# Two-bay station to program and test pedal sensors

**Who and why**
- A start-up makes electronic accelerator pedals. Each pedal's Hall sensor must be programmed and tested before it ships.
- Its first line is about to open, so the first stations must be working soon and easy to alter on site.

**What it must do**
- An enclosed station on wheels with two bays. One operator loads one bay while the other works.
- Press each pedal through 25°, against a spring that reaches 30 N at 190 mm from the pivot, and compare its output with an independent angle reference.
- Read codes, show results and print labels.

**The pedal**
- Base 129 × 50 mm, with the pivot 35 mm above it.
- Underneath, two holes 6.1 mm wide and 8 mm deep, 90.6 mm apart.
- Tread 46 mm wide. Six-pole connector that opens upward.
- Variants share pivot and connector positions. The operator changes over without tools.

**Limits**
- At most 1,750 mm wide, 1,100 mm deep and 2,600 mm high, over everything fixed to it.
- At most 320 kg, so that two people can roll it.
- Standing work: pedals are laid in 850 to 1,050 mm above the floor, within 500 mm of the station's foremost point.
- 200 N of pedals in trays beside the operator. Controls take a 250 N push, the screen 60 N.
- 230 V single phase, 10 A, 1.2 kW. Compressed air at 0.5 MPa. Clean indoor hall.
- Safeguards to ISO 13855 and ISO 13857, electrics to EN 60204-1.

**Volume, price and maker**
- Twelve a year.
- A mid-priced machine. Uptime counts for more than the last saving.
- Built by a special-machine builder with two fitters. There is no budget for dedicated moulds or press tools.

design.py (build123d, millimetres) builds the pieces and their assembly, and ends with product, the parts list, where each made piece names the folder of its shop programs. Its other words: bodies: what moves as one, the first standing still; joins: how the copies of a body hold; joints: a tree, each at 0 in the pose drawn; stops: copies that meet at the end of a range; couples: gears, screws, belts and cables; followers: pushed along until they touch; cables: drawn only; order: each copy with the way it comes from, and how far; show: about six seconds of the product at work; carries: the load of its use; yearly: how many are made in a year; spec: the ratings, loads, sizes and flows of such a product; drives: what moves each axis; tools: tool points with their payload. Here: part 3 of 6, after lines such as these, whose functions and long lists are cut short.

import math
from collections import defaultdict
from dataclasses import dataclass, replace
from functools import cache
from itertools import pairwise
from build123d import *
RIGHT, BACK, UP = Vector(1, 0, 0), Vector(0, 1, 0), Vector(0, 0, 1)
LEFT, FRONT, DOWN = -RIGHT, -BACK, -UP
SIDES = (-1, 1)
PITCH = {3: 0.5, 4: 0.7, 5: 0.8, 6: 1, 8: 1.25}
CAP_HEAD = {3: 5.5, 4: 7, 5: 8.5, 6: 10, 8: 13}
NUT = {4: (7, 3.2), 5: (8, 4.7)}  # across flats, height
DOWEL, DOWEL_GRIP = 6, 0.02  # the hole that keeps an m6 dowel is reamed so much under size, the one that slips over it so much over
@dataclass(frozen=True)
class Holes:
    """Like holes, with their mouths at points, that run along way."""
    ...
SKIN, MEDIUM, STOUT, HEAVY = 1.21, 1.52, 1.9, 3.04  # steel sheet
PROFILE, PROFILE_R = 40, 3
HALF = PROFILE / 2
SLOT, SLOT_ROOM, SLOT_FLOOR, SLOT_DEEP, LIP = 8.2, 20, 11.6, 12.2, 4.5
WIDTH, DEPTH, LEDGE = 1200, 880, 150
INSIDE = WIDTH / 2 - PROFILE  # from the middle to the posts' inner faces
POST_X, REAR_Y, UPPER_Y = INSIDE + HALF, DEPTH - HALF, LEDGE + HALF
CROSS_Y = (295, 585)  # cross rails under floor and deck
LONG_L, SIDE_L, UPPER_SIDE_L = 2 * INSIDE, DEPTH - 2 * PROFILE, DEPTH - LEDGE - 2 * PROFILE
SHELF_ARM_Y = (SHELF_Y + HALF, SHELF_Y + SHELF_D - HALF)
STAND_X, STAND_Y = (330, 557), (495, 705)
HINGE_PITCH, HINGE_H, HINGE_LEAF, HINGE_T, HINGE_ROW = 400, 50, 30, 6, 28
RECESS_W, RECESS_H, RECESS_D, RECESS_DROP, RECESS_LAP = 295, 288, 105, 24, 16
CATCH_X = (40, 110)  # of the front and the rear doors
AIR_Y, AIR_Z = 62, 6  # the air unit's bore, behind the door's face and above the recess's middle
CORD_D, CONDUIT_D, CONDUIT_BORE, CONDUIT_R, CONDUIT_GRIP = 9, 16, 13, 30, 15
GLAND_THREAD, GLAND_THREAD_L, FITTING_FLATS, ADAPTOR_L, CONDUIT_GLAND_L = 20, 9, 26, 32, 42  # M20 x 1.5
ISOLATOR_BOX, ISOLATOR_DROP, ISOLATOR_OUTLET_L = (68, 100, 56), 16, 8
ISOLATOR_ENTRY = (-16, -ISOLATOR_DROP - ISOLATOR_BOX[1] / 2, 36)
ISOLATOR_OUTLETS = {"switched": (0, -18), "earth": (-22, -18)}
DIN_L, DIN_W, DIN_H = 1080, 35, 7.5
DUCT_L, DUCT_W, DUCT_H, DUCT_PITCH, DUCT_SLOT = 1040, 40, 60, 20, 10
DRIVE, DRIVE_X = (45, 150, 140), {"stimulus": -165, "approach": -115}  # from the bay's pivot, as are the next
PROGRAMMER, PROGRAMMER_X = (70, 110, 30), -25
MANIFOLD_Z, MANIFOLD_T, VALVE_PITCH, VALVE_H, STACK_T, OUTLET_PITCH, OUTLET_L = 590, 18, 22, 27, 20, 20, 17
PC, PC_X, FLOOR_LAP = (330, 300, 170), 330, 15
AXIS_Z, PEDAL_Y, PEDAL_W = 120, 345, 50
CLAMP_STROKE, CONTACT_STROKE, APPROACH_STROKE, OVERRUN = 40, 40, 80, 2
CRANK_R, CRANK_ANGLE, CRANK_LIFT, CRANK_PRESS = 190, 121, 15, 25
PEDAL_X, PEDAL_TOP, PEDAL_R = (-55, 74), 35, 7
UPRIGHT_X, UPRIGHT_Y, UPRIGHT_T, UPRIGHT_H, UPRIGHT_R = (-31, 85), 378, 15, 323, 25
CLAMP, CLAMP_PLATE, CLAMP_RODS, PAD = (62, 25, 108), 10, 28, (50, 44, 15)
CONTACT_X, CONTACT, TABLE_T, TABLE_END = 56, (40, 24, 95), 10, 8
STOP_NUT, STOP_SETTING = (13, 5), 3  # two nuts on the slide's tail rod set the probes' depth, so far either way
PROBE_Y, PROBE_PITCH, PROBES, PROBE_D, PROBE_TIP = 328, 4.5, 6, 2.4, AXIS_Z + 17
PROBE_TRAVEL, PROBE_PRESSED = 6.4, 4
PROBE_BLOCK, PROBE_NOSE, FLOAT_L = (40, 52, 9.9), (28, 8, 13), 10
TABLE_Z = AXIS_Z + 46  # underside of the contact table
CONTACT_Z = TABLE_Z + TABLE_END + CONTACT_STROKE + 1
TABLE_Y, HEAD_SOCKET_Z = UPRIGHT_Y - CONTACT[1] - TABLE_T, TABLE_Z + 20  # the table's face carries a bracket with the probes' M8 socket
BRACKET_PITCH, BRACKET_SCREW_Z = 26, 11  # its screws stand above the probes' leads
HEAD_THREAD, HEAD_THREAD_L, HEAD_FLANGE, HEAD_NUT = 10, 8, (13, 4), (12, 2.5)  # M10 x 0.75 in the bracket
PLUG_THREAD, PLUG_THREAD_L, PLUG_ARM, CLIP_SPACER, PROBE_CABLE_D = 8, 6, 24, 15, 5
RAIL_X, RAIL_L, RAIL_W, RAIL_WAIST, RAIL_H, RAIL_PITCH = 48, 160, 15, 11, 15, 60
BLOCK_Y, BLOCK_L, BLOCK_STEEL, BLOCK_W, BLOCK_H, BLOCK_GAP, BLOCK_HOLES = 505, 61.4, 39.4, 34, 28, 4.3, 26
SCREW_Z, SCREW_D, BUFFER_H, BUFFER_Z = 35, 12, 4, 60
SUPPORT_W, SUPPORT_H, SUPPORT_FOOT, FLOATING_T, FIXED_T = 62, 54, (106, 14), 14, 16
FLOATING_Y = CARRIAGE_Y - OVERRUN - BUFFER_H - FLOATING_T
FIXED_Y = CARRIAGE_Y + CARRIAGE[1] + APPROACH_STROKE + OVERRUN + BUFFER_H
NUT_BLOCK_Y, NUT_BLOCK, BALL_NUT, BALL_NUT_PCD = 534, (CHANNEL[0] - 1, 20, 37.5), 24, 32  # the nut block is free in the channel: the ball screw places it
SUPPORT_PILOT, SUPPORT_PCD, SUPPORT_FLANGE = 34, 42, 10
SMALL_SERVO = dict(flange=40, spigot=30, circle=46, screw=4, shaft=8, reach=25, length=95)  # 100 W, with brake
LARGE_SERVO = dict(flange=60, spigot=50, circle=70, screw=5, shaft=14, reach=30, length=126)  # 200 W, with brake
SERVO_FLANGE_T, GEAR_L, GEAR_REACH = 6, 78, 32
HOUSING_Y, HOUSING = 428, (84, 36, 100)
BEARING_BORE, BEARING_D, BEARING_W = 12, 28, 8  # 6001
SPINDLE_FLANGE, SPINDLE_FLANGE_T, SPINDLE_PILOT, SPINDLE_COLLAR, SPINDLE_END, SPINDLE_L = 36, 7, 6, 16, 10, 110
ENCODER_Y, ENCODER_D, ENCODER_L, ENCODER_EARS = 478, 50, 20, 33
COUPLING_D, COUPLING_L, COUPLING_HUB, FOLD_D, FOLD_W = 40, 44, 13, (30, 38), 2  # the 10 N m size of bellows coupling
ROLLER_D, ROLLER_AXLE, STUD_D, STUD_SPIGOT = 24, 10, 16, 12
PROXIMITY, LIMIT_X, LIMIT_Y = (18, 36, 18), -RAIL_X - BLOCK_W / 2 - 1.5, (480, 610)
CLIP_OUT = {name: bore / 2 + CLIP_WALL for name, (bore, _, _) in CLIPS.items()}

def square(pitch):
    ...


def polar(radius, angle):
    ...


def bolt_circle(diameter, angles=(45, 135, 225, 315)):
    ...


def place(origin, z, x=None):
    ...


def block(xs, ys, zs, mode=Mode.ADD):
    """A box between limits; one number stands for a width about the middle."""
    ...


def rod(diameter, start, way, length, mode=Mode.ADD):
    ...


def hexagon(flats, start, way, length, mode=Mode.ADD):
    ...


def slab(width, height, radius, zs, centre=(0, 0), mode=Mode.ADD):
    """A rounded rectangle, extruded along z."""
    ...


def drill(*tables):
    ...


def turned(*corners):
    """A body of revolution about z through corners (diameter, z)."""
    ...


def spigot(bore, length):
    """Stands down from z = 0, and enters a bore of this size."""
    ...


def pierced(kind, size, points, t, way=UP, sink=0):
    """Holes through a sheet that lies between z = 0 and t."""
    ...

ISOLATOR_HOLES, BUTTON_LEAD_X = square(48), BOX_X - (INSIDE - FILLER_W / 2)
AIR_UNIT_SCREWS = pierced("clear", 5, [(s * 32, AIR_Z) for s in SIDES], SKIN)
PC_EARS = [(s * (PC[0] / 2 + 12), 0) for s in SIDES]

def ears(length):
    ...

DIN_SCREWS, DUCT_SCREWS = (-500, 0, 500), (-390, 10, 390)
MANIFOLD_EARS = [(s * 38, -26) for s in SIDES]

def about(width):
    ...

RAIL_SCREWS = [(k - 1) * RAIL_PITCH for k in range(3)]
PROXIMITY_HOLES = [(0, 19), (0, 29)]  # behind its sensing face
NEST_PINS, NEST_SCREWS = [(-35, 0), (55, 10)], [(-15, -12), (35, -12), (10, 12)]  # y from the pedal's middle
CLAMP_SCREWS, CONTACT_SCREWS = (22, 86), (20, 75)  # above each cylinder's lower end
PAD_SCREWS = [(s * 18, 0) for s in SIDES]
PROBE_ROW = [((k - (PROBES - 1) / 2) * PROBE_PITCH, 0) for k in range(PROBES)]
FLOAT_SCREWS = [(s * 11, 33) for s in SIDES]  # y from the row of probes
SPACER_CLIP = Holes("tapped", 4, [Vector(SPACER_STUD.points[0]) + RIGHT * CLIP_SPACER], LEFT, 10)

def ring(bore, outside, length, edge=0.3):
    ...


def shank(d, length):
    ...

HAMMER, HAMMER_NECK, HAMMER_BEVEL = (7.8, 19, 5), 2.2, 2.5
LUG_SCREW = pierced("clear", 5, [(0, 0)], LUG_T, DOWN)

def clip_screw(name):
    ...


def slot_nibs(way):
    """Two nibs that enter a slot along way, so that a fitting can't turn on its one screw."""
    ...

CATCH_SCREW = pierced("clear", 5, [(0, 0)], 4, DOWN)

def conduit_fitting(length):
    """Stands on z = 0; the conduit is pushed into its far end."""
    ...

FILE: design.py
def make_conduit_adaptor():  # it is the mains gland's lock nut too
    with BuildPart() as adaptor:
        conduit_fitting(ADAPTOR_L)
        rod(GLAND_THREAD, (0, 0, 0), UP, GLAND_THREAD_L + 2, Mode.SUBTRACT)
        rod(CONDUIT_BORE, (0, 0, 0), UP, ADAPTOR_L, Mode.SUBTRACT)
    return adaptor.part


def make_conduit_gland():
    with BuildPart() as gland:
        conduit_fitting(CONDUIT_GLAND_L)
        rod(GLAND_THREAD, (0, 0, 0), DOWN, GLAND_THREAD_L)
        rod(CONDUIT_BORE, (0, 0, -GLAND_THREAD_L), UP, CONDUIT_GLAND_L, Mode.SUBTRACT)
        turned((CORD_D, 4), (CONDUIT_D, 4), (CONDUIT_D, 16), (CORD_D, 16))  # the seal, drawn up on the cord
    return gland.part


def make_mains_conduit():  # its origin lies in the mains gland; its corrugations are left out
    corners = [corner - GLAND_PLACE.position for corner in conduit_way()]
    with BuildPart() as conduit:
        with BuildLine() as way:
            FilletPolyline(*corners, radius=CONDUIT_R)
        with BuildSketch(Plane(origin=corners[0], z_dir=RIGHT)) as section:
            Circle(CONDUIT_D / 2)
            Circle(CONDUIT_BORE / 2, mode=Mode.SUBTRACT)
        sweep(section.sketch, way.wire())
    return conduit.part


def make_air_bulkhead():
    with BuildPart() as union:
        rod(16, (0, 0, 0), UP, 20)
        hexagon(19, (0, 0, 0), DOWN, 12)
        rod(8, (0, 0, 20), DOWN, 32, Mode.SUBTRACT)
    return union.part


def make_bulkhead_nut():
    with BuildPart() as nut:
        hexagon(19, (0, 0, SKIN), UP, 4)
        rod(16, (0, 0, SKIN), UP, 4, Mode.SUBTRACT)
    return nut.part


ISOLATOR_SCREWS = Holes("countersunk", 4, [(x, y, -6) for x, y in ISOLATOR_HOLES], UP, 6)


def make_isolator_plate():
    with BuildPart() as plate:
        slab(64, 64, 4, (-6, 0))
        drill(ISOLATOR_SCREWS)
        rod(6.1, (0, 0, 0), DOWN, 6, Mode.SUBTRACT)
    return plate.part


def make_isolator_knob():
    with BuildPart() as knob:
        rod(44, (0, 0, -6), DOWN, 8)
        slab(12, 44, 4, (-32, -14))
        rod(6, (0, 0, -6), UP, 21)
    return knob.part


def make_isolator():  # its closed box covers the terminals that stay live; box and lid are drawn as one
    with BuildPart() as switch:
        slab(*ISOLATOR_BOX[:2], 3, (SKIN, ISOLATOR_BOX[2]), (0, -ISOLATOR_DROP))
        rod(GLAND_THREAD, ISOLATOR_ENTRY, BACK, GLAND_THREAD_L + 2, Mode.SUBTRACT)
        for x, y in ISOLATOR_OUTLETS.values():  # M12 glands
            hexagon(15, (x, y, ISOLATOR_BOX[2]), UP, ISOLATOR_OUTLET_L)
        rod(10, (0, 0, 0), UP, SKIN)
        rod(6.1, (0, 0, 0), UP, 16, Mode.SUBTRACT)
        rod(4, [(x, y, SKIN) for x, y in ISOLATOR_HOLES], UP, 12, Mode.SUBTRACT)
    return switch.part


# The air service unit's bracket lies on z = 0; its bore runs along x, AIR_OUT in front of it
AIR_OUT, AIR_STEP = RECESS_D - AIR_Y, 62
AIR_BRACKET = [(x, 0, 0) for x, _, _ in AIR_UNIT_SCREWS.points]


def make_air_unit():
    with BuildPart() as unit:
        for k in (-1, 0, 1):
            slab(52, 46, 5, (AIR_OUT - 26, AIR_OUT + 26), (k * AIR_STEP, 0))
        block(84, 30, (0, 8))
        block(2 * AIR_STEP + 8, 36, (8, AIR_OUT + 18))
        rod(44, (0, -23, AIR_OUT), FRONT, 92)  # filter bowl in its guard
        with BuildSketch(Plane.XZ.offset(45)) as windows, Locations((0, AIR_OUT)), PolarLocations(22, 6, 30):  # they show the water's level
            Rectangle(5, 8)
        extrude(windows.sketch, amount=55, mode=Mode.SUBTRACT)
        rod(14, (0, -115, AIR_OUT), FRONT, 16)
        rod(15, (-AIR_STEP - 46, 0, AIR_OUT), RIGHT, 2 * AIR_STEP + 92)  # G1/4 push-in fittings
        rod(16, (-AIR_STEP, -23, AIR_OUT), FRONT, 26)  # silencer
        rod(30, (-AIR_STEP, 23, AIR_OUT), BACK, 22)
        rod(10.1, [(-AIR_STEP, 45, AIR_OUT), (0, 23, AIR_OUT)], FRONT, 13, Mode.SUBTRACT)  # for the knobs' stems
        rod(5, AIR_BRACKET, UP, 10, Mode.SUBTRACT)
    return unit.part


def make_shut_off_knob():
    with BuildPart() as knob:
        rod(54, (-AIR_STEP, 45, AIR_OUT), BACK, 22)
        rod(10, (-AIR_STEP, 45, AIR_OUT), FRONT, 12)
        block((-AIR_STEP - 30, -AIR_STEP + 30), (67, 84), (AIR_OUT - 7, AIR_OUT + 7))
    return knob.part


def make_regulator_knob():
    with BuildPart() as knob:
        rod(48, (0, 23, AIR_OUT), BACK, 26)
        rod(10, (0, 23, AIR_OUT), FRONT, 12)
        rod(40, (0, 49, AIR_OUT), BACK, 44)
    return knob.part


def make_pressure_gauge():
    with BuildPart() as gauge:
        rod(42, (0, 0, AIR_OUT + 26), UP, 20)
        rod(37, (0, 0, AIR_OUT + 46), DOWN, 2, Mode.SUBTRACT)
    return gauge.part


def make_pressure_switch():
    with BuildPart() as switch:
        slab(32, 46, 4, (AIR_OUT + 26, AIR_OUT + 44), (AIR_STEP, 8))
    return switch.part


def make_dump_valve_coil():
    with BuildPart() as coil:
        block((AIR_STEP - 12, AIR_STEP + 12), (-52, -23), (AIR_OUT - 6, AIR_OUT + 26))
    return coil.part


PRINTER = (STAND_X[1] - STAND_X[0] - 4, 200, 150)


def make_label_printer():
    with BuildPart() as printer:
        slab(PRINTER[0], PRINTER[1], 8, (4, PRINTER[2]))
        chamfer(printer.edges().group_by(Axis.Z)[-1], 5)
        block(120, (-PRINTER[1] / 2, 14 - PRINTER[1] / 2), (40, 48), Mode.SUBTRACT)
        rod(16, [(a * 85, b * 55, 0) for a in SIDES for b in SIDES], UP, 4)
    return printer.part


def make_mouse():
    with BuildPart() as mouse:
        with BuildSketch():
            SlotOverall(108, 62, rotation=90)
        extrude(amount=36)
        fillet(mouse.edges().group_by(Axis.Z)[-1], 26)
    return mouse.part


def make_keyboard():
    with BuildPart() as keyboard:
        slab(360, 130, 6, (0, 16))
        with GridLocations(1, 19, 1, 6):
            block(340, 16, (16, 21))
    return keyboard.part


def post_device(width, height, deep, side=-1):
    """A case below (-1) or above (1) the ear that is screwed to a post's slot; its back lies on z = 0."""
    slab(width, height, 4, (0, deep), (0, side * (height / 2 + 8)))
    block(18, 18, (0, 3))
    slot_nibs(BACK)
    drill(EAR_SCREW)


EAR_SCREW = pierced("clear", 5, [(0, 0)], 3, DOWN)


def make_code_reader():
    with BuildPart() as reader:
        post_device(38, 40, 34)
        rod(22, (0, -28, 34), DOWN, 3, Mode.SUBTRACT)
    return reader.part


def make_reader_interface():
    with BuildPart() as box:
        post_device(60, 140, 36, 1)
    return box.part


def make_pass_lamp():
    with BuildPart() as lamp:
        post_device(36, 40, 36)
        rod(26, (18, -28, 19), RIGHT, 12)
    return lamp.part


LAMP_L = 360
LAMP_SCREWS = pierced("clear", 5, [(s * (LAMP_L / 2 + 9), 0) for s in SIDES], 3, DOWN)


def make_chamber_lamp():
    with BuildPart() as lamp:
        block(LAMP_L, 30, (0, 24))
        chamfer(lamp.edges().filter_by(Axis.X).group_by(Axis.Z)[-1], 8)
        block(LAMP_L + 36, 18, (0, 3))
        drill(LAMP_SCREWS)
    return lamp.part


# ---------------------------------------------------------------- Bought: on the backplate, z = 0; y is up

DIN_HOLES = pierced("clear", 4, [(x, 0) for x in DIN_SCREWS], 1, DOWN)
DUCT_HOLES = pierced("clear", 4, [(-x, 0) for x in DUCT_SCREWS], 2, DOWN)


def make_din_rail():
    with BuildPart() as rail:
        block(DIN_L, 27, (0, DIN_H))
        block(DIN_L, DIN_W, (DIN_H - 1, DIN_H))
        block(DIN_L, 25, (1, DIN_H), Mode.SUBTRACT)
        drill(DIN_HOLES)
    return rail.part


def make_wiring_duct():
    with BuildPart() as duct:
        with BuildSketch(Plane.XZ):
            Rectangle(DUCT_L, DUCT_H, align=(Align.CENTER, Align.MIN))
            with Locations((0, DUCT_H / 2 + 6)), GridLocations(DUCT_PITCH, 1, DUCT_L // DUCT_PITCH - 1, 1):
                Rectangle(DUCT_SLOT, DUCT_H, mode=Mode.SUBTRACT)
        extrude(amount=DUCT_W / 2, both=True)
        block(DUCT_L, DUCT_W - 3, (2, DUCT_H), Mode.SUBTRACT)
        for s in SIDES:  # grooves for the lid's lips
            block(DUCT_L, (s * (DUCT_W / 2 - 0.6), s * DUCT_W), (DUCT_H - 5.1, DUCT_H - 3), Mode.SUBTRACT)
        drill(DUCT_HOLES)
    return duct.part


def make_duct_lid():
    with BuildPart() as lid:
        block(DUCT_L, DUCT_W + 2.4, (DUCT_H - 5, DUCT_H + 1.2))
        block(DUCT_L, DUCT_W, (DUCT_H - 3.05, DUCT_H), Mode.SUBTRACT)
        block(DUCT_L, DUCT_W - 1, (DUCT_H - 5, DUCT_H), Mode.SUBTRACT)
    return lid.part


def din_device(width, height, deep, poles):
    """A case that clips on a 35 mm rail, with a row of terminals on each shoulder."""
    with BuildPart() as case:
        block(width, height, (3, deep - 14))
        block(width, 0.55 * height, (3, deep))
        block(width, DIN_W - 1, (3, DIN_H - 1), Mode.SUBTRACT)
        block(width, DIN_W + 0.1, (DIN_H - 1.05, DIN_H), Mode.SUBTRACT)
        rod(4, [((k + 0.5 - poles / 2) * width / poles, s * 0.39 * height, deep - 14) for k in range(poles) for s in SIDES], DOWN, 3, Mode.SUBTRACT)
    return case.part


DIN = {  # width, height, depth, terminals
    "PLC": (100, 90, 83, 12), "Safety relay": (22.5, 99, 114, 4), "Fibre amplifier": (18, 72, 48, 2), "Terminal strip": (50, 56, 62, 8), "Earth terminals": (180, 56, 48, 30),
    "Input module": (20, 90, 83, 2), "Output module": (20, 90, 83, 2),
    "Breaker": (36, 85, 76, 2), "Mains filter": (45, 100, 80, 3), "Contactor": (45, 77, 86, 4), "Power supply": (63, 124, 114, 6), "Fuse module": (36, 90, 80, 6),
}


def make_plc():
    return din_device(*DIN["PLC"])


def make_input_module():  # plugs on the PLC's bus; its 32 points and their commons are on two keyed 20-pin sockets
    with BuildPart() as module:
        add(din_device(*DIN["Input module"]))
        face = DIN["Input module"][2]
        with GridLocations(9, 1, 2, 1):
            block(6.5, 31, (face - 7, face), Mode.SUBTRACT)
    return module.part


def make_output_module():
    return make_input_module()


def make_safety_relay():
    return din_device(*DIN["Safety relay"])


def make_fibre_amplifier():
    return din_device(*DIN["Fibre amplifier"])


def make_terminal_strip():
    return din_device(*DIN["Terminal strip"])


def make_earth_terminals():
    return din_device(*DIN["Earth terminals"])


def make_breaker():
    return din_device(*DIN["Breaker"])


def make_mains_filter():
    return din_device(*DIN["Mains filter"])


def make_contactor():
    return din_device(*DIN["Contactor"])


def make_fuse_module():
    return din_device(*DIN["Fuse module"])


def make_power_supply():
    return din_device(*DIN["Power supply"])


DRIVE_SCREWS, PROGRAMMER_SCREWS = (pierced("clear", 4, ears(size[1]), 3, DOWN) for size in (DRIVE, PROGRAMMER))


def make_servo_drive():
    with BuildPart() as drive:
        block(DRIVE[0], DRIVE[1], (0, DRIVE[2] - 8))
        block(DRIVE[0] - 6, 100, (0, DRIVE[2]))  # motor and encoder sockets
        block(DRIVE[0] - 10, DRIVE[1] + 24, (0, 3))
        drill(DRIVE_SCREWS)
    return drive.part


def make_stimulus_drive():
    return make_servo_drive()


def make_approach_drive():
    return make_servo_drive()


def make_programmer():
    with BuildPart() as box:
        slab(PROGRAMMER[0], PROGRAMMER[1], 4, (0, PROGRAMMER[2]))
        block(30, PROGRAMMER[1] + 24, (0, 3))
        drill(PROGRAMMER_SCREWS)
    return box.part


MANIFOLD_SCREWS = pierced("clear", 4, MANIFOLD_EARS, MANIFOLD_T, DOWN)
VALVES = {"clamp": (-VALVE_PITCH / 2, MANIFOLD_T + STACK_T), "contact": (VALVE_PITCH / 2, MANIFOLD_T)}  # each one's y and underside


def make_valve_manifold():
    with BuildPart() as manifold:
        block(88, 62, (0, MANIFOLD_T))
        with Locations((0, VALVES["clamp"][0], MANIFOLD_T)):  # the clamp's regulator plate, with its locked knob
            block((-50, 30), 20, (0, STACK_T))
            rod(16, (-50, 0, STACK_T / 2), LEFT, 22)
        with Locations(*[(0, y, z) for y, z in VALVES.values()]):
            block(60, 18, (0, VALVE_H))
            block((30, 70), 20, (2, VALVE_H + 3))  # both coils
            rod(12, [(x, 0, VALVE_H) for x in about(OUTLET_PITCH)], UP, OUTLET_L)
        rod(14, (0, -31, 9), FRONT, 16)  # supply
        rod(14, (44, 20, 9), RIGHT, 16)  # leads the supply on; plugged on the last manifold
        rod(12, [(s * 22, -31, 9) for s in SIDES], FRONT, 22)  # silencers
        drill(MANIFOLD_SCREWS)
    return manifold.part


PC_SCREWS = pierced("clear", 5, PC_EARS, 2, DOWN)


def make_computer():
    with BuildPart() as case:
        slab(PC[0], PC[1], 5, (0, PC[2]))
        block(PC[0] + 46, 60, (0, 2))
        with Locations((-60, 0)), GridLocations(12, 1, 12, 1):
            block(6, (-PC[1] / 2, 3 - PC[1] / 2), (30, 140), Mode.SUBTRACT)
        drill(PC_SCREWS)
    return case.part


# ---------------------------------------------------------------- Bought: in the fixture

# Both cylinders hang on y = 0 with their lower end at z = 0, drawn down on the pedal
CLAMP_MOUNT = Holes("clear", 4, [(0, -CLAMP[1], z) for z in CLAMP_SCREWS], BACK, CLAMP[1])
CLAMP_BORES = [(s * CLAMP_RODS / 2, -CLAMP[1] / 2, 0) for s in SIDES]

CLAMP_PORTS, CONTACT_PORTS = [(20, -CLAMP[1], z) for z in (30, 94)], [(CONTACT[0] / 2, -CONTACT[1] / 2, z) for z in (13, 83)]
REED, CLAMP_GROOVES, CONTACT_GROOVES = (4, 22), (-23, -15), (-20.5, -3.5)
PORT_DEEP, ELBOW_H, ELBOW_L = 4, 15, 20
PILOT_H, PILOT_L, PILOT_PITCH, RELEASE_D = 28, 16, 9, 8


def make_clamp_cylinder():
    with BuildPart() as body:
        slab(CLAMP[0], CLAMP[1], 2, (0, CLAMP[2]), (0, -CLAMP[1] / 2))
        rod(10.05, CLAMP_BORES, UP, CLAMP[2] - 8, Mode.SUBTRACT)
        for x in CLAMP_GROOVES:
            block((x - REED[0] / 2, x + REED[0] / 2), (-CLAMP[1], REED[0] - CLAMP[1]), (0, CLAMP[2]), Mode.SUBTRACT)
        rod(5, CLAMP_PORTS, BACK, PORT_DEEP + 1, Mode.SUBTRACT)
        drill(CLAMP_MOUNT)
    return body.part


def make_clamp_rods():
    with BuildPart() as rods:
        top = -CLAMP_STROKE - 1
        slab(CLAMP[0] - 2, CLAMP[1] - 2, 2, (top - CLAMP_PLATE, top), (0, -CLAMP[1] / 2))
        rod(10, [(x, y, top) for x, y, _ in CLAMP_BORES], UP, CLAMP[2] - 7)
        rod(4, [(x, y - CLAMP[1] / 2, top - CLAMP_PLATE) for x, y in PAD_SCREWS], UP, 9, Mode.SUBTRACT)
    return rods.part


def make_contact_slide():
    with BuildPart() as body:
        block(CONTACT[0], (-CONTACT[1], 0), (0, CONTACT[2]))
        with BuildSketch():  # the guide's rail
            Polygon((-6, -CONTACT[1]), (-8, -CONTACT[1] - 5), (8, -CONTACT[1] - 5), (6, -CONTACT[1]), align=None)
        extrude(amount=CONTACT[2], dir=UP)
        rod(6.05, (0, -CONTACT[1] / 2, 0), UP, CONTACT[2], Mode.SUBTRACT)
        for y in CONTACT_GROOVES:
            block((CONTACT[0] / 2 - REED[0], CONTACT[0] / 2), (y - REED[0] / 2, y + REED[0] / 2), (0, CONTACT[2]), Mode.SUBTRACT)
        rod(5, CONTACT_PORTS, LEFT, PORT_DEEP + 1, Mode.SUBTRACT)
        rod(5, [(0, 0, z) for z in CONTACT_SCREWS], FRONT, 8, Mode.SUBTRACT)
    return body.part


FLOAT_POINTS = [(x, PROBE_Y + y - UPRIGHT_Y, TABLE_Z - CONTACT_Z) for x, y in FLOAT_SCREWS]
TABLE_TAPS = Holes("tapped", 4, [(x, TABLE_Y - UPRIGHT_Y, HEAD_SOCKET_Z + BRACKET_SCREW_Z - CONTACT_Z) for x in about(BRACKET_PITCH)], BACK, 8)


def make_contact_table():
    with BuildPart() as table:
        low = TABLE_Z - CONTACT_Z
        block(CONTACT[0], (-CONTACT[1] - TABLE_T, -CONTACT[1] - 0.5), (low, CONTACT[2] - CONTACT_STROKE))
        with BuildSketch():
            Polygon((-6.05, -CONTACT[1]), (-8.07, -CONTACT[1] - 5.05), (8.07, -CONTACT[1] - 5.05), (6.05, -CONTACT[1]), align=None)
        extrude(amount=CONTACT[2], both=True, mode=Mode.SUBTRACT)
        block(CONTACT[0], (-CONTACT[1] - TABLE_T, -2), (low, low + TABLE_END))
        rod(6, (0, -CONTACT[1] / 2, low), UP, CONTACT[2] + 2 * STOP_NUT[1] + STOP_SETTING - low)
        for k, flats in enumerate((STOP_NUT[0], 10)):  # the stop nut lands on the body; the other locks it
            hexagon(flats, (0, -CONTACT[1] / 2, CONTACT[2] + k * STOP_NUT[1]), UP, STOP_NUT[1])
        rod(4, FLOAT_POINTS, UP, TABLE_END, Mode.SUBTRACT)
        drill(TABLE_TAPS)
    return table.part


def make_check_valve():
    """Screws into a cylinder's M5 port: pilot check valve, meter-out needle and release button. Its 6 mm tube leaves along x.

    Of its two 4 mm sockets one taps its own tube, and the other takes the pilot air from the valve in the opposite port.
    """
    with BuildPart() as valve:
        turned((0, -PORT_DEEP), (5, -PORT_DEEP), (5, 0), (8, 0), (8, 8), (11, 8), (11, PILOT_H), (4, PILOT_H), (4, 37), (7, 37), (7, 41), (0, 41))
        rod(10.5, (3, 0, ELBOW_H), RIGHT, ELBOW_L - 3)
        slab(12, 2 * PILOT_PITCH + 2, 1, (PILOT_H - 6, PILOT_H + 6))
        rod(8, [(3, y, PILOT_H) for y in about(PILOT_PITCH)], RIGHT, PILOT_L - 3)
        rod(RELEASE_D, (0, 0, PILOT_H), LEFT, 11)  # the button lets the trapped air out
    return valve.part


def make_reed_switch():
    with BuildPart() as switch:
        block(REED[0], REED[0], REED[1])
    return switch.part


PROXIMITY_SCREWS = Holes("clear", 3, [(x, back, PROXIMITY[2]) for x, back in PROXIMITY_HOLES], DOWN, PROXIMITY[2])


def make_proximity_switch():  # its sensing face is y = 0
    with BuildPart() as switch:
        slab(PROXIMITY[0], PROXIMITY[1], 1, (0, PROXIMITY[2]), (0, PROXIMITY[1] / 2))
        drill(PROXIMITY_SCREWS)
    return switch.part


def make_fibre_head():  # screwed in from behind, it ends 1 mm short of the upright's face
    with BuildPart() as head:
        rod(4, (0, 0, 0), DOWN, UPRIGHT_T - 1)
        hexagon(7, (0, 0, 0), UP, 3)
    return head.part


def make_spring_probe():  # in its receptacle, drawn pressed; the tip is at z = 0
    with BuildPart() as probe:
        top, ring, body = TABLE_Z - PROBE_TIP, PROBE_D + 0.08, PROBE_D - 0.04
        mouth, seat = 2 + PROBE_TRAVEL - PROBE_PRESSED, top - PROBE_BLOCK[2] - PROBE_NOSE[2]
        collar = [(body, seat - 1), (3, seat - 1), (3, seat), (ring, seat), (ring, seat + 5), (body, seat + 6)]  # the contact force presses it against the nose
        turned((0, 0), (1.8, 0), (1.8, 2), (1.3, 2), (1.3, mouth), (body, mouth), *collar, (body, top + 2), (1.2, top + 2), (1.2, top + 7), (0, top + 7))
    return probe.part


def make_head_socket():  # M8, six poles (IEC 61076-2-104); its flange seats on z = 0, and its six leads are soldered to the probes
    with BuildPart() as socket:
        hexagon(HEAD_FLANGE[0], (0, 0, 0), DOWN, HEAD_FLANGE[1])
        rod(HEAD_THREAD, (0, 0, 0), UP, HEAD_THREAD_L)
        rod(PLUG_THREAD, (0, 0, HEAD_THREAD_L), DOWN, PLUG_THREAD_L + 1.5, Mode.SUBTRACT)
    return socket.part


def make_head_socket_nut():
    with BuildPart() as nut:
        hexagon(HEAD_NUT[0], (0, 0, 0), UP, HEAD_NUT[1])
        rod(HEAD_THREAD, (0, 0, 0), UP, HEAD_NUT[1], Mode.SUBTRACT)
    return nut.part


PLUG_OUT = STOUT + CLIP_SPACER + CLIP_OUT["Probe cable clip"] - HEAD_THREAD_L  # from the socket's mouth to the cable


def make_head_plug():  # moulded on its cable, which leaves along x; its key is left out and its ring drawn fast
    with BuildPart() as plug:
        turned(*shank(PLUG_THREAD, PLUG_THREAD_L), (PLUG_THREAD, 0), (10, 0), (10, 5), (8, 5), (8, 6), (10, 6), (10, PLUG_OUT + 5), (8, PLUG_OUT + 6), (0, PLUG_OUT + 6))
        rod(9, (0, 0, PLUG_OUT), RIGHT, PLUG_ARM - 9)
        rod(7, (0, 0, PLUG_OUT), RIGHT, PLUG_ARM)
    return plug.part


def make_clip_spacer():
    with BuildPart() as post:
        hexagon(NUT[4][0], (0, 0, 0), UP, CLIP_SPACER)
        rod(4, (0, 0, 0), DOWN, 7)
        rod(4, (0, 0, CLIP_SPACER), DOWN, SPACER_CLIP.depth, Mode.SUBTRACT)
    return post.part


GUIDE_SCREWS = Holes("counterbored", 4, [(0, y, RAIL_H) for y in RAIL_SCREWS], DOWN, RAIL_H, sink=5.3)


def guide_section(length, play, mode):
    w, n = RAIL_W / 2 + play, RAIL_WAIST / 2 + play
    flank = [(w, 0), (w, RAIL_H * 0.45), (n, RAIL_H * 0.58), (n, RAIL_H * 0.68), (w, RAIL_H * 0.8), (w, RAIL_H + play)]
    with BuildSketch(Plane.XZ) as section:
        Polygon(*flank, *[(-x, z) for x, z in reversed(flank)], align=None)
    extrude(section.sketch, amount=length / 2, both=True, mode=mode)


def make_guide_rail():
    with BuildPart() as rail:
        guide_section(RAIL_L, 0, Mode.ADD)
        drill(GUIDE_SCREWS)
    return rail.part


def make_guide_block():
    with BuildPart() as runner:
        block(BLOCK_W, BLOCK_STEEL, (BLOCK_GAP, BLOCK_H))
        block(BLOCK_W - 1, BLOCK_L, (BLOCK_GAP, BLOCK_H - 1.2))  # end caps with wipers
        guide_section(BLOCK_L, 0.05, Mode.SUBTRACT)
        rod(4, [(x, y, BLOCK_H) for x, y in square(BLOCK_HOLES)], DOWN, 5, Mode.SUBTRACT)
    return runner.part


# The ball screw runs along z; the shoulder for the fixed bearing lies on z = 0, the drive end above
THREAD_L, JOURNAL, JOURNAL_L, DRIVE_END_L = FIXED_Y - FLOATING_Y - FLOATING_T + 1, 10, 36, 15


def make_ball_screw():
    with BuildPart() as screw:
        tip, groove, end = -THREAD_L - 10, -THREAD_L - 7, JOURNAL_L + DRIVE_END_L
        turned((0, tip), (7, tip), (8, tip + 0.5), (8, groove - 0.9), (7.6, groove - 0.9), (7.6, groove), (8, groove), (8, -THREAD_L), (SCREW_D, -THREAD_L), (SCREW_D, 0), (JOURNAL, 0), (JOURNAL, JOURNAL_L), (8, JOURNAL_L), (8, end), (0, end))
    return screw.part


BALL_NUT_SCREWS = pierced("clear", 4, bolt_circle(BALL_NUT_PCD), 10, DOWN)


def make_ball_nut():  # its flange seats on z = 0
    with BuildPart() as nut:
        rod(40, (0, 0, 0), UP, 10)
        block(40, 30, (0, 10), Mode.INTERSECT)
        spigot(BALL_NUT, 30)
        rod(SCREW_D, (0, 0, 10), DOWN, 40, Mode.SUBTRACT)
        drill(BALL_NUT_SCREWS)
    return nut.part


SUPPORT_UNIT_SCREWS = pierced("clear", 4, bolt_circle(SUPPORT_PCD), SUPPORT_FLANGE, DOWN)


def make_support_unit():  # FK10: a preloaded pair of angular contact bearings; its flange seats on z = 0
    with BuildPart() as unit:
        slab(42, 42, 6, (0, SUPPORT_FLANGE))
        spigot(SUPPORT_PILOT, FIXED_T - 1)
        rod(16.1, (0, 0, SUPPORT_FLANGE), DOWN, SUPPORT_FLANGE + FIXED_T, Mode.SUBTRACT)
        rod(19.1, (0, 0, 5.05), DOWN, 16.1, Mode.SUBTRACT)
        drill(SUPPORT_UNIT_SCREWS)
    return unit.part


def make_support_sleeve():  # the inner rings with their collars
    with BuildPart() as sleeve:
        turned((JOURNAL, -FIXED_T), (16, -FIXED_T), (16, -11), (19, -11), (19, 5), (16, 5), (16, SUPPORT_FLANGE + 1), (JOURNAL, SUPPORT_FLANGE + 1))
    return sleeve.part


def make_support_nut():
    with BuildPart() as nut:
        slab(16, 16, 3, (0, 8))
        rod(JOURNAL, (0, 0, 0), UP, 8, Mode.SUBTRACT)
    return nut.part


def make_circlip():
    with BuildPart() as clip:
        rod(11, (0, 0, 0), UP, 0.8)
        rod(7.6, (0, 0, 0), UP, 0.8, Mode.SUBTRACT)
        block((0, 6), 1.5, (0, 0.8), Mode.SUBTRACT)
    return clip.part


def make_floating_inner_ring():
    return ring(8, 12.5, 7, 0)


def make_floating_outer_ring():
    return ring(12.6, 22, 7)


def make_spindle_inner_ring():
    return ring(BEARING_BORE, 17.1, BEARING_W, 0)


def make_spindle_outer_ring():
    return ring(17.2, BEARING_D, BEARING_W)


def make_buffer():
    with BuildPart() as buffer:
        turned((0, -8), (4, -8), (4, 0), (10, 0), (10, BUFFER_H - 1), (8, BUFFER_H), (0, BUFFER_H))
    return buffer.part


def make_screw_coupling():  # both couplings have slit hubs with a clamp screw, which faces up for fitting
    with BuildPart() as coupling:
        turned((8, 0), (20, 0), (20, 10), (17, 10), (17, 16), (20, 16), (20, 26), (8, 26))
    return coupling.part


def make_bellows_coupling():
    with BuildPart() as coupling:
        far_hub, shaft = COUPLING_L - COUPLING_HUB, LARGE_SERVO["shaft"]
        folds = [(FOLD_D[k % 2], z + dz) for k, z in enumerate(range(COUPLING_HUB, far_hub, FOLD_W)) for dz in (0, FOLD_W)]
        bores = [(shaft, COUPLING_L), (shaft, COUPLING_L / 2), (SPINDLE_END, COUPLING_L / 2), (SPINDLE_END, 0)]
        turned((COUPLING_D, 0), (COUPLING_D, COUPLING_HUB), *folds, (COUPLING_D, far_hub), (COUPLING_D, COUPLING_L), *bores)
    return coupling.part


# A servo's flange seats on z = 0, its shaft points to -z, its sockets stand on +y
SMALL_SERVO_SCREWS = pierced("clear", 4, bolt_circle(SMALL_SERVO["circle"], (135, 315)), SERVO_FLANGE_T, DOWN)
LARGE_SERVO_SCREWS = pierced("clear", 5, bolt_circle(LARGE_SERVO["circle"]), SERVO_FLANGE_T, DOWN)
SMALL_SOCKETS, LARGE_SOCKETS, SOCKET = (24, 40, 56), (28, 66, 102), 14  # power, brake and encoder


def servo_case(size, screws, sockets):
    with BuildPart() as case:
        slab(size["flange"], size["flange"], 3, (0, size["length"]))
        rod(CAP_HEAD[size["screw"]] + 6, [(x * 1.07, y * 1.07, SERVO_FLANGE_T) for x, y in bolt_circle(size["circle"])], UP, size["length"], Mode.SUBTRACT)
        spigot(size["spigot"], 2.5)
        for z in sockets:
            block(SOCKET + 4, (0, size["flange"] / 2 + SOCKET), (z - SOCKET / 2, z + SOCKET / 2))
        rod(size["shaft"] + 0.1, (0, 0, -2.5), UP, size["length"] - 12, Mode.SUBTRACT)
        rod(size["flange"] / 2 + 0.6, (0, 0, 11.95), UP, size["length"] / 2 + 0.1, Mode.SUBTRACT)
        drill(screws)
    return case.part


def servo_rotor(size):
    with BuildPart() as rotor:
        rod(size["shaft"], (0, 0, -size["reach"]), UP, size["reach"] + size["length"] - 16)
        rod(size["flange"] / 2, (0, 0, 12), UP, size["length"] / 2)
    return rotor.part


def make_approach_motor():
    return servo_case(SMALL_SERVO, SMALL_SERVO_SCREWS, SMALL_SOCKETS)


def make_approach_rotor():
    return servo_rotor(SMALL_SERVO)


def make_stimulus_motor():
    return servo_case(LARGE_SERVO, LARGE_SERVO_SCREWS, LARGE_SOCKETS)


def make_stimulus_rotor():
    return servo_rotor(LARGE_SERVO)


GEAR_MESH = 42  # where input and output meet, behind the gear's front face


def make_gear_housing():  # its front face seats on z = 0
    with BuildPart() as housing:
        flange = LARGE_SERVO["flange"]
        rod(flange - 2, (0, 0, 0), UP, GEAR_L)
        for zs in ((0, 14), (GEAR_L - 22, GEAR_L)):
            slab(flange, flange, 3, zs)
        spigot(LARGE_SERVO["spigot"], 3)
        drill(Holes("bored", LARGE_SERVO["spigot"], [(0, 0, GEAR_L)], DOWN, 4, blind=True))
        rod(17.1, (0, 0, -3), UP, GEAR_L, Mode.SUBTRACT)
        rod(40.1, (0, 0, 19.95), UP, GEAR_MESH - 20.4, Mode.SUBTRACT)
        rod(26.1, (0, 0, GEAR_MESH - 0.5), UP, GEAR_L - GEAR_MESH - 5.45, Mode.SUBTRACT)
        for z, way in ((0, UP), (GEAR_L, DOWN)):
            rod(5, [(x, y, z) for x, y in bolt_circle(LARGE_SERVO["circle"])], way, 12, Mode.SUBTRACT)
    return housing.part


def make_gear_output():
    with BuildPart() as output:
        turned((0, -GEAR_REACH), (LARGE_SERVO["shaft"], -GEAR_REACH), (LARGE_SERVO["shaft"], -4), (17, -4), (17, 20), (40, 20), (40, GEAR_MESH - 0.5), (0, GEAR_MESH - 0.5))
    return output.part


def make_gear_input():
    with BuildPart() as hub:
        rod(26, (0, 0, GEAR_MESH), UP, GEAR_L - GEAR_MESH - 6)
        rod(LARGE_SERVO["shaft"], (0, 0, GEAR_L), DOWN, LARGE_SERVO["reach"] + 1, Mode.SUBTRACT)
    return hub.part


ENCODER_GAP = ENCODER_Y - HOUSING_Y - HOUSING[1]
ENCODER_SCREWS = pierced("clear", 4, [(s * ENCODER_EARS, 0) for s in SIDES], 1, DOWN)


def make_reference_encoder():  # its spring tether seats on z = 0
    with BuildPart() as encoder:
        rod(ENCODER_D, (0, 0, ENCODER_GAP), UP, ENCODER_L)
        for s in SIDES:
            block((s * 23, s * 24), 12, (0, ENCODER_GAP))
            block((s * 23, s * (ENCODER_EARS + 5)), 12, (0, 1))
        rod(16.1, (0, 0, ENCODER_GAP), UP, ENCODER_L, Mode.SUBTRACT)
        rod(36.2, (0, 0, ENCODER_GAP + 8.9), UP, 2.2, Mode.SUBTRACT)
        drill(ENCODER_SCREWS)
    return encoder.part


def make_encoder_hub():  # with code disc and clamp ring
    with BuildPart() as hub:
        low, high = ENCODER_GAP, ENCODER_GAP + ENCODER_L + 0.5
        turned((SPINDLE_END, low), (16, low), (16, low + 9), (36, low + 9), (36, low + 11), (16, low + 11), (16, high), (22, high), (22, high + 5), (SPINDLE_END, high + 5))
    return hub.part


# ---------------------------------------------------------------- The pedal under test; its pivot is the y axis

PEDAL_SLOT, PEDAL_HUB, PEDAL_AXLE, SHROUD_TOP, PEDAL_HEAD = 24, 18, 12, 30, 38
PEDAL_FLOOR = 25  # the floor of the arm's room lies so far under the pivot, clear of the pressed arm
TREAD, TREAD_T, TREAD_W = (152, 222), 11, 46  # along the crank's arm


def along_crank(out, ahead):
    """A point of the xz plane: out along the crank's arm, ahead toward the pressed pedal."""
    return tuple(a + b for a, b in zip(polar(out, CRANK_ANGLE), polar(ahead, CRANK_ANGLE + 90)))


def make_pedal_housing():
    with BuildPart() as housing:
        slab(PEDAL_X[1] - PEDAL_X[0], PEDAL_W, PEDAL_R, (-PEDAL_TOP, 0), (sum(PEDAL_X) / 2, 0))
        with BuildSketch(Plane.XZ) as head:
            Polygon((PEDAL_X[0] + PEDAL_R, -1), (PEDAL_HEAD, -1), (PEDAL_HEAD, PEDAL_TOP), (-30, PEDAL_TOP), align=None)
            fillet(head.vertices().group_by(Axis.Y)[-1], 10)
        extrude(amount=PEDAL_W / 2, both=True)
        socket = (CONTACT_X, PROBE_Y - PEDAL_Y)
        slab(PROBE_NOSE[0] + 5, PROBE_NOSE[1] + 5, 3, (0, SHROUD_TOP), socket)
        slab(PROBE_NOSE[0] + 0.6, PROBE_NOSE[1] + 0.6, 2, (PROBE_TIP - AXIS_Z - 6, SHROUD_TOP), socket, Mode.SUBTRACT)
        rod(1.5, [(socket[0] + x, socket[1], PROBE_TIP - AXIS_Z) for x, _ in PROBE_ROW], DOWN, 7)
        with BuildSketch(Plane.XZ):  # the room in which the arm swings
            Circle(PEDAL_HUB + 0.5)
            Polygon((0, PEDAL_HUB), (-12, 27), (-70, 45), (-70, -PEDAL_FLOOR), (-12, -PEDAL_FLOOR), (0, -PEDAL_HUB), align=None)
        extrude(amount=PEDAL_SLOT / 2, both=True, mode=Mode.SUBTRACT)
        rod(PEDAL_AXLE + 0.1, (0, -PEDAL_W / 2, 0), BACK, PEDAL_W, Mode.SUBTRACT)
        rod(DOWEL + 0.1, [(x, y, -PEDAL_TOP) for x, y in NEST_PINS], UP, 8, Mode.SUBTRACT)
    return housing.part


def make_pedal_arm():
    with BuildPart() as arm:
        face = ROLLER_D / 2
        upper = [along_crank(*p) for p in ((12, 0), (50, 30), (100, 30), (TREAD[0] + 6, face + TREAD_T - 2))]
        lower = [along_crank(*p) for p in ((TREAD[1] - 20, face + TREAD_T + 2), (150, 39), (98, 54), (38, 50), (-6, 12))]
        with BuildSketch(Plane.XZ):
            with BuildLine():
                Spline(*upper)
                Polyline(upper[-1], along_crank(TREAD[1] - 20, face + TREAD_T - 2), lower[0])
                Spline(*lower)
                Line(lower[-1], upper[0])
            make_face()
            Circle(PEDAL_HUB)
        extrude(amount=PEDAL_SLOT / 2 - 0.1, both=True)
        with BuildSketch(Plane.XZ), Locations(along_crank(sum(TREAD) / 2, face + TREAD_T / 2)):
            RectangleRounded(TREAD[1] - TREAD[0], TREAD_T, 4, rotation=CRANK_ANGLE)
        extrude(amount=TREAD_W / 2, both=True)
        rod(PEDAL_AXLE, (0, 1 - PEDAL_W / 2, 0), BACK, PEDAL_W - 2)
    return arm.part


# ---------------------------------------------------------------- Where each copy lies, in the order of assembly

PLACES, BODIES, JOINS, FASTENERS = defaultdict(list), defaultdict(list, frame=[]), [], {}
SCREW_STANDARD = {"Cap": "ISO4762", "Button": "ISO7380", "Sunk": "ISO10642"}


def listed(point):
    return [round(c, 3) + 0 for c in Vector(point)]


def axis_of(at):
    return Plane(at).z_dir


def facing(origin, way):
    """The place of a piece whose z looks along way and whose y is up."""
    return place(origin, way, UP.cross(way))


def threads(d, starts, way, depth, male=False, pitch=None):
    return [{"male": male, "d": d, "pitch": pitch or PITCH[d], "from": listed(p), "to": listed(Vector(p) + way * depth)} for p in starts]


def bought(name, material, finish, grams, *thread_lists, **more):
    entry = {"bought": name, "material": material, "finish": finish, "grams": grams, **more}
    return entry | {"threads": sum(thread_lists, [])} if thread_lists else entry


class Steps(list):
    """Steps of assembly. Each records the places of its copies; all belong to body unless a step names another."""

    groups = 0

    def __init__(self, body="frame"):
        self.body = body

    def copy(self, name, at, body=None):
        PLACES[name].append(at)
        copy = f"{name}-{len(PLACES[name])}"
        if (body or self.body) != "frame":
            BODIES[body or self.body].append(copy)
        return copy

    def put(self, copies, way, travel, **more):
        self.append({"put": copies} | ({"from": listed(way), "travel": travel} if way else {}) | more)

    def fit(self, name, at, way=None, travel=0, join=None, body=None, **more):
        """Puts in one copy, or a list of them; join is (other copy, kind)."""
        copies = [self.copy(name, one, body) for one in (at if isinstance(at, list) else [at])]
        self.put(copies, way, travel, **more)
        JOINS.extend([copy, *join] for copy in copies if join)
        return copies if isinstance(at, list) else copies[0]

    def unit(self, names, at, way=None, travel=0, bodies=()):
        """Puts in the parts of one bought unit together."""
        copies = [self.copy(name, at, bodies[k] if bodies else None) for k, name in enumerate(names)]
        self.put(copies, way, travel)
        return copies

    def screws(self, head, d, length, seats, body=None):
        name = f"{head} screw M{d}x{length}"
        FASTENERS[name] = {"bought": f"{SCREW_STANDARD[head]} M{d}x{length}"}
        for way in dict.fromkeys(tuple(listed(axis_of(seat))) for seat in seats):
            self.fit(name, [seat for seat in seats if tuple(listed(axis_of(seat))) == way], way, length + 15, body=body)

    def fasten(self, head, length, holes, at, body=None):
        self.screws(head, holes.size, length, holes.seats(at), body)

    def nuts(self, d, seats, body=None):
        FASTENERS[f"Nut M{d}"] = {"bought": f"ISO4032 M{d}"}
        self.fit(f"Nut M{d}", seats, axis_of(seats[0]), 12, body=body)

    def clinch(self, tables, at, sheet):
        for holes in tables:
            FASTENERS[f"Clinch nut M{holes.size}"] = {"bought": f"CLINCH M{holes.size}"}
            seats = holes.exits(at)
            self.fit(f"Clinch nut M{holes.size}", seats, axis_of(seats[0]), 10, (sheet, "press"))

    def earth(self, at, sheet):
        """A weld stud under a lug's place, with that lug and its nut."""
        self.fit("Earth stud", at * Pos(0, 0, -1), axis_of(at), 15, (sheet, "weld"))
        self.fit("Earth lug", at, axis_of(at), 15)
        self.nuts(5, LUG_SCREW.seats(at))

    def clip(self, name, holes, at, toward=UP, body=None):
        """A cable clip on each tapped hole of a piece placed by at; its ring lies toward this side of the screw."""
        clips = []
        for mouth in holes.seats(at):
            seat = place(mouth.position, -holes.way, holes.way.cross(toward))
            clips.append(self.fit(name, seat, -holes.way, 20, body=body))
            self.fasten("Button", 10, clip_screw(name), seat, body)
        return clips

    def dowels(self, length, points, way, into, d=DOWEL, body=None):
        FASTENERS[f"Dowel {d}x{length}"] = {"bought": f"ISO2338 {d}x{length}"}
        return self.fit(f"Dowel {d}x{length}", [place(p, way) for p in points], way, length, (into, "press"), body)

    def hammer_nuts(self, holes, at, slot, beyond=0):
        """One behind each of the holes, in a slot that runs along slot."""
        name, neck = f"Hammer nut M{holes.size}", (0, 0, HAMMER_NECK)
        FASTENERS[name] = bought(f"hammer nut with holding spring for profile 40, slot 8, M{holes.size}, steel", "mild steel", "zinc steel", 5, threads(holes.size, [neck], DOWN, HAMMER[2] + HAMMER_NECK))
        for seat in holes.exits(at, LIP + beyond):
            out = -axis_of(seat)
            self.fit(name, place(seat.position, out, slot), out, 15, turn={"at": listed(seat.position), "axis": listed(out), "angle": 90})

    def mount(self, name, at, way, holes, slot, length, head="Button", travel=30):
        """A piece screwed to a slot of the frame."""
        self.hammer_nuts(holes, at, slot)
        copy = self.fit(name, at, way, travel)
        self.fasten(head, length, holes, at)
        return copy

    def group(self, steps, way, travel, **more):
        Steps.groups += 1
        name = f"group {Steps.groups}"
        self.append({"group": name, "steps": list(steps)})
        self.put([f"@{name}"], way, travel, **more)


def rail(name, start, along, side, length, ends=SIDES):
    """A member with a joint screw in each end; the heads will slide along the slots of its neighbours."""
    steps = Steps()
    steps.at = place(start, along, side)
    steps.member = steps.fit(name, steps.at)
    steps.screws("Button", 8, 20, [place(Vector(start) + along * (length / 2 + s * (length / 2 + LIP)), along * s) for s in ends])
    return steps


def long_rail(y, z, name="Long rail", side=UP):
    return rail(name, (-INSIDE, y, z), RIGHT, side, LONG_L)


def upper_side_rail(x, z):
    return rail("Upper side rail", (x, LEDGE + PROFILE, z), BACK, UP, UPPER_SIDE_L)


ORDER, STRIPS, HELD = Steps(), [], {}


def strip(member, centre, along, out, *spans):
    """Notes cover strips for a slot; centre lies on the member's axis, spans are measured along it from there."""
    STRIPS.extend((member, place(Vector(centre) + out * HALF + along * low, along, out.cross(along)), out, int(high - low)) for low, high in spans)


def ring_of_rails(z, outward):
    """Two side rails with the cross rails between them; the stiles' bolts will enter from outward."""
    ring, sides = Steps(), {}
    for s in SIDES:
        shelved = s > 0 and outward == UP
        side = sides[s] = rail("Shelf side rail" if shelved else "Side rail", (s * POST_X, PROFILE, z), BACK, outward, SIDE_L)
        ring += side if s < 0 else []
        spans = [(SHELF_ARM_Y[0] + HALF, SHELF_ARM_Y[1] - HALF), (SHELF_ARM_Y[1] + HALF, DEPTH - PROFILE)] if shelved else [(PROFILE, DEPTH - PROFILE)]
        strip(side.member, (s * POST_X, 0, z), BACK, RIGHT * s, *spans)
    for y in reversed(CROSS_Y):
        ring.group(long_rail(y, z), FRONT, y)
    ring.group(sides[1], BACK, CROSS_Y[1])
    return ring, sides


def hinge_heights(middle):
    return [middle + s * HINGE_PITCH / 2 for s in SIDES]


def with_catches(beam, inward):
    """The rail above a pair of doors, with their catches."""
    for name, (s, way, _) in DOORS.items():
        if way == inward:
            at = facing(beam.at.position + RIGHT * (INSIDE + s * CATCH_X[inward == FRONT]) + inward * HALF, inward)
            HELD[name] = {"catch": beam.mount("Door catch", at, inward, CATCH_SCREW, RIGHT, 12, travel=50)}
    return beam
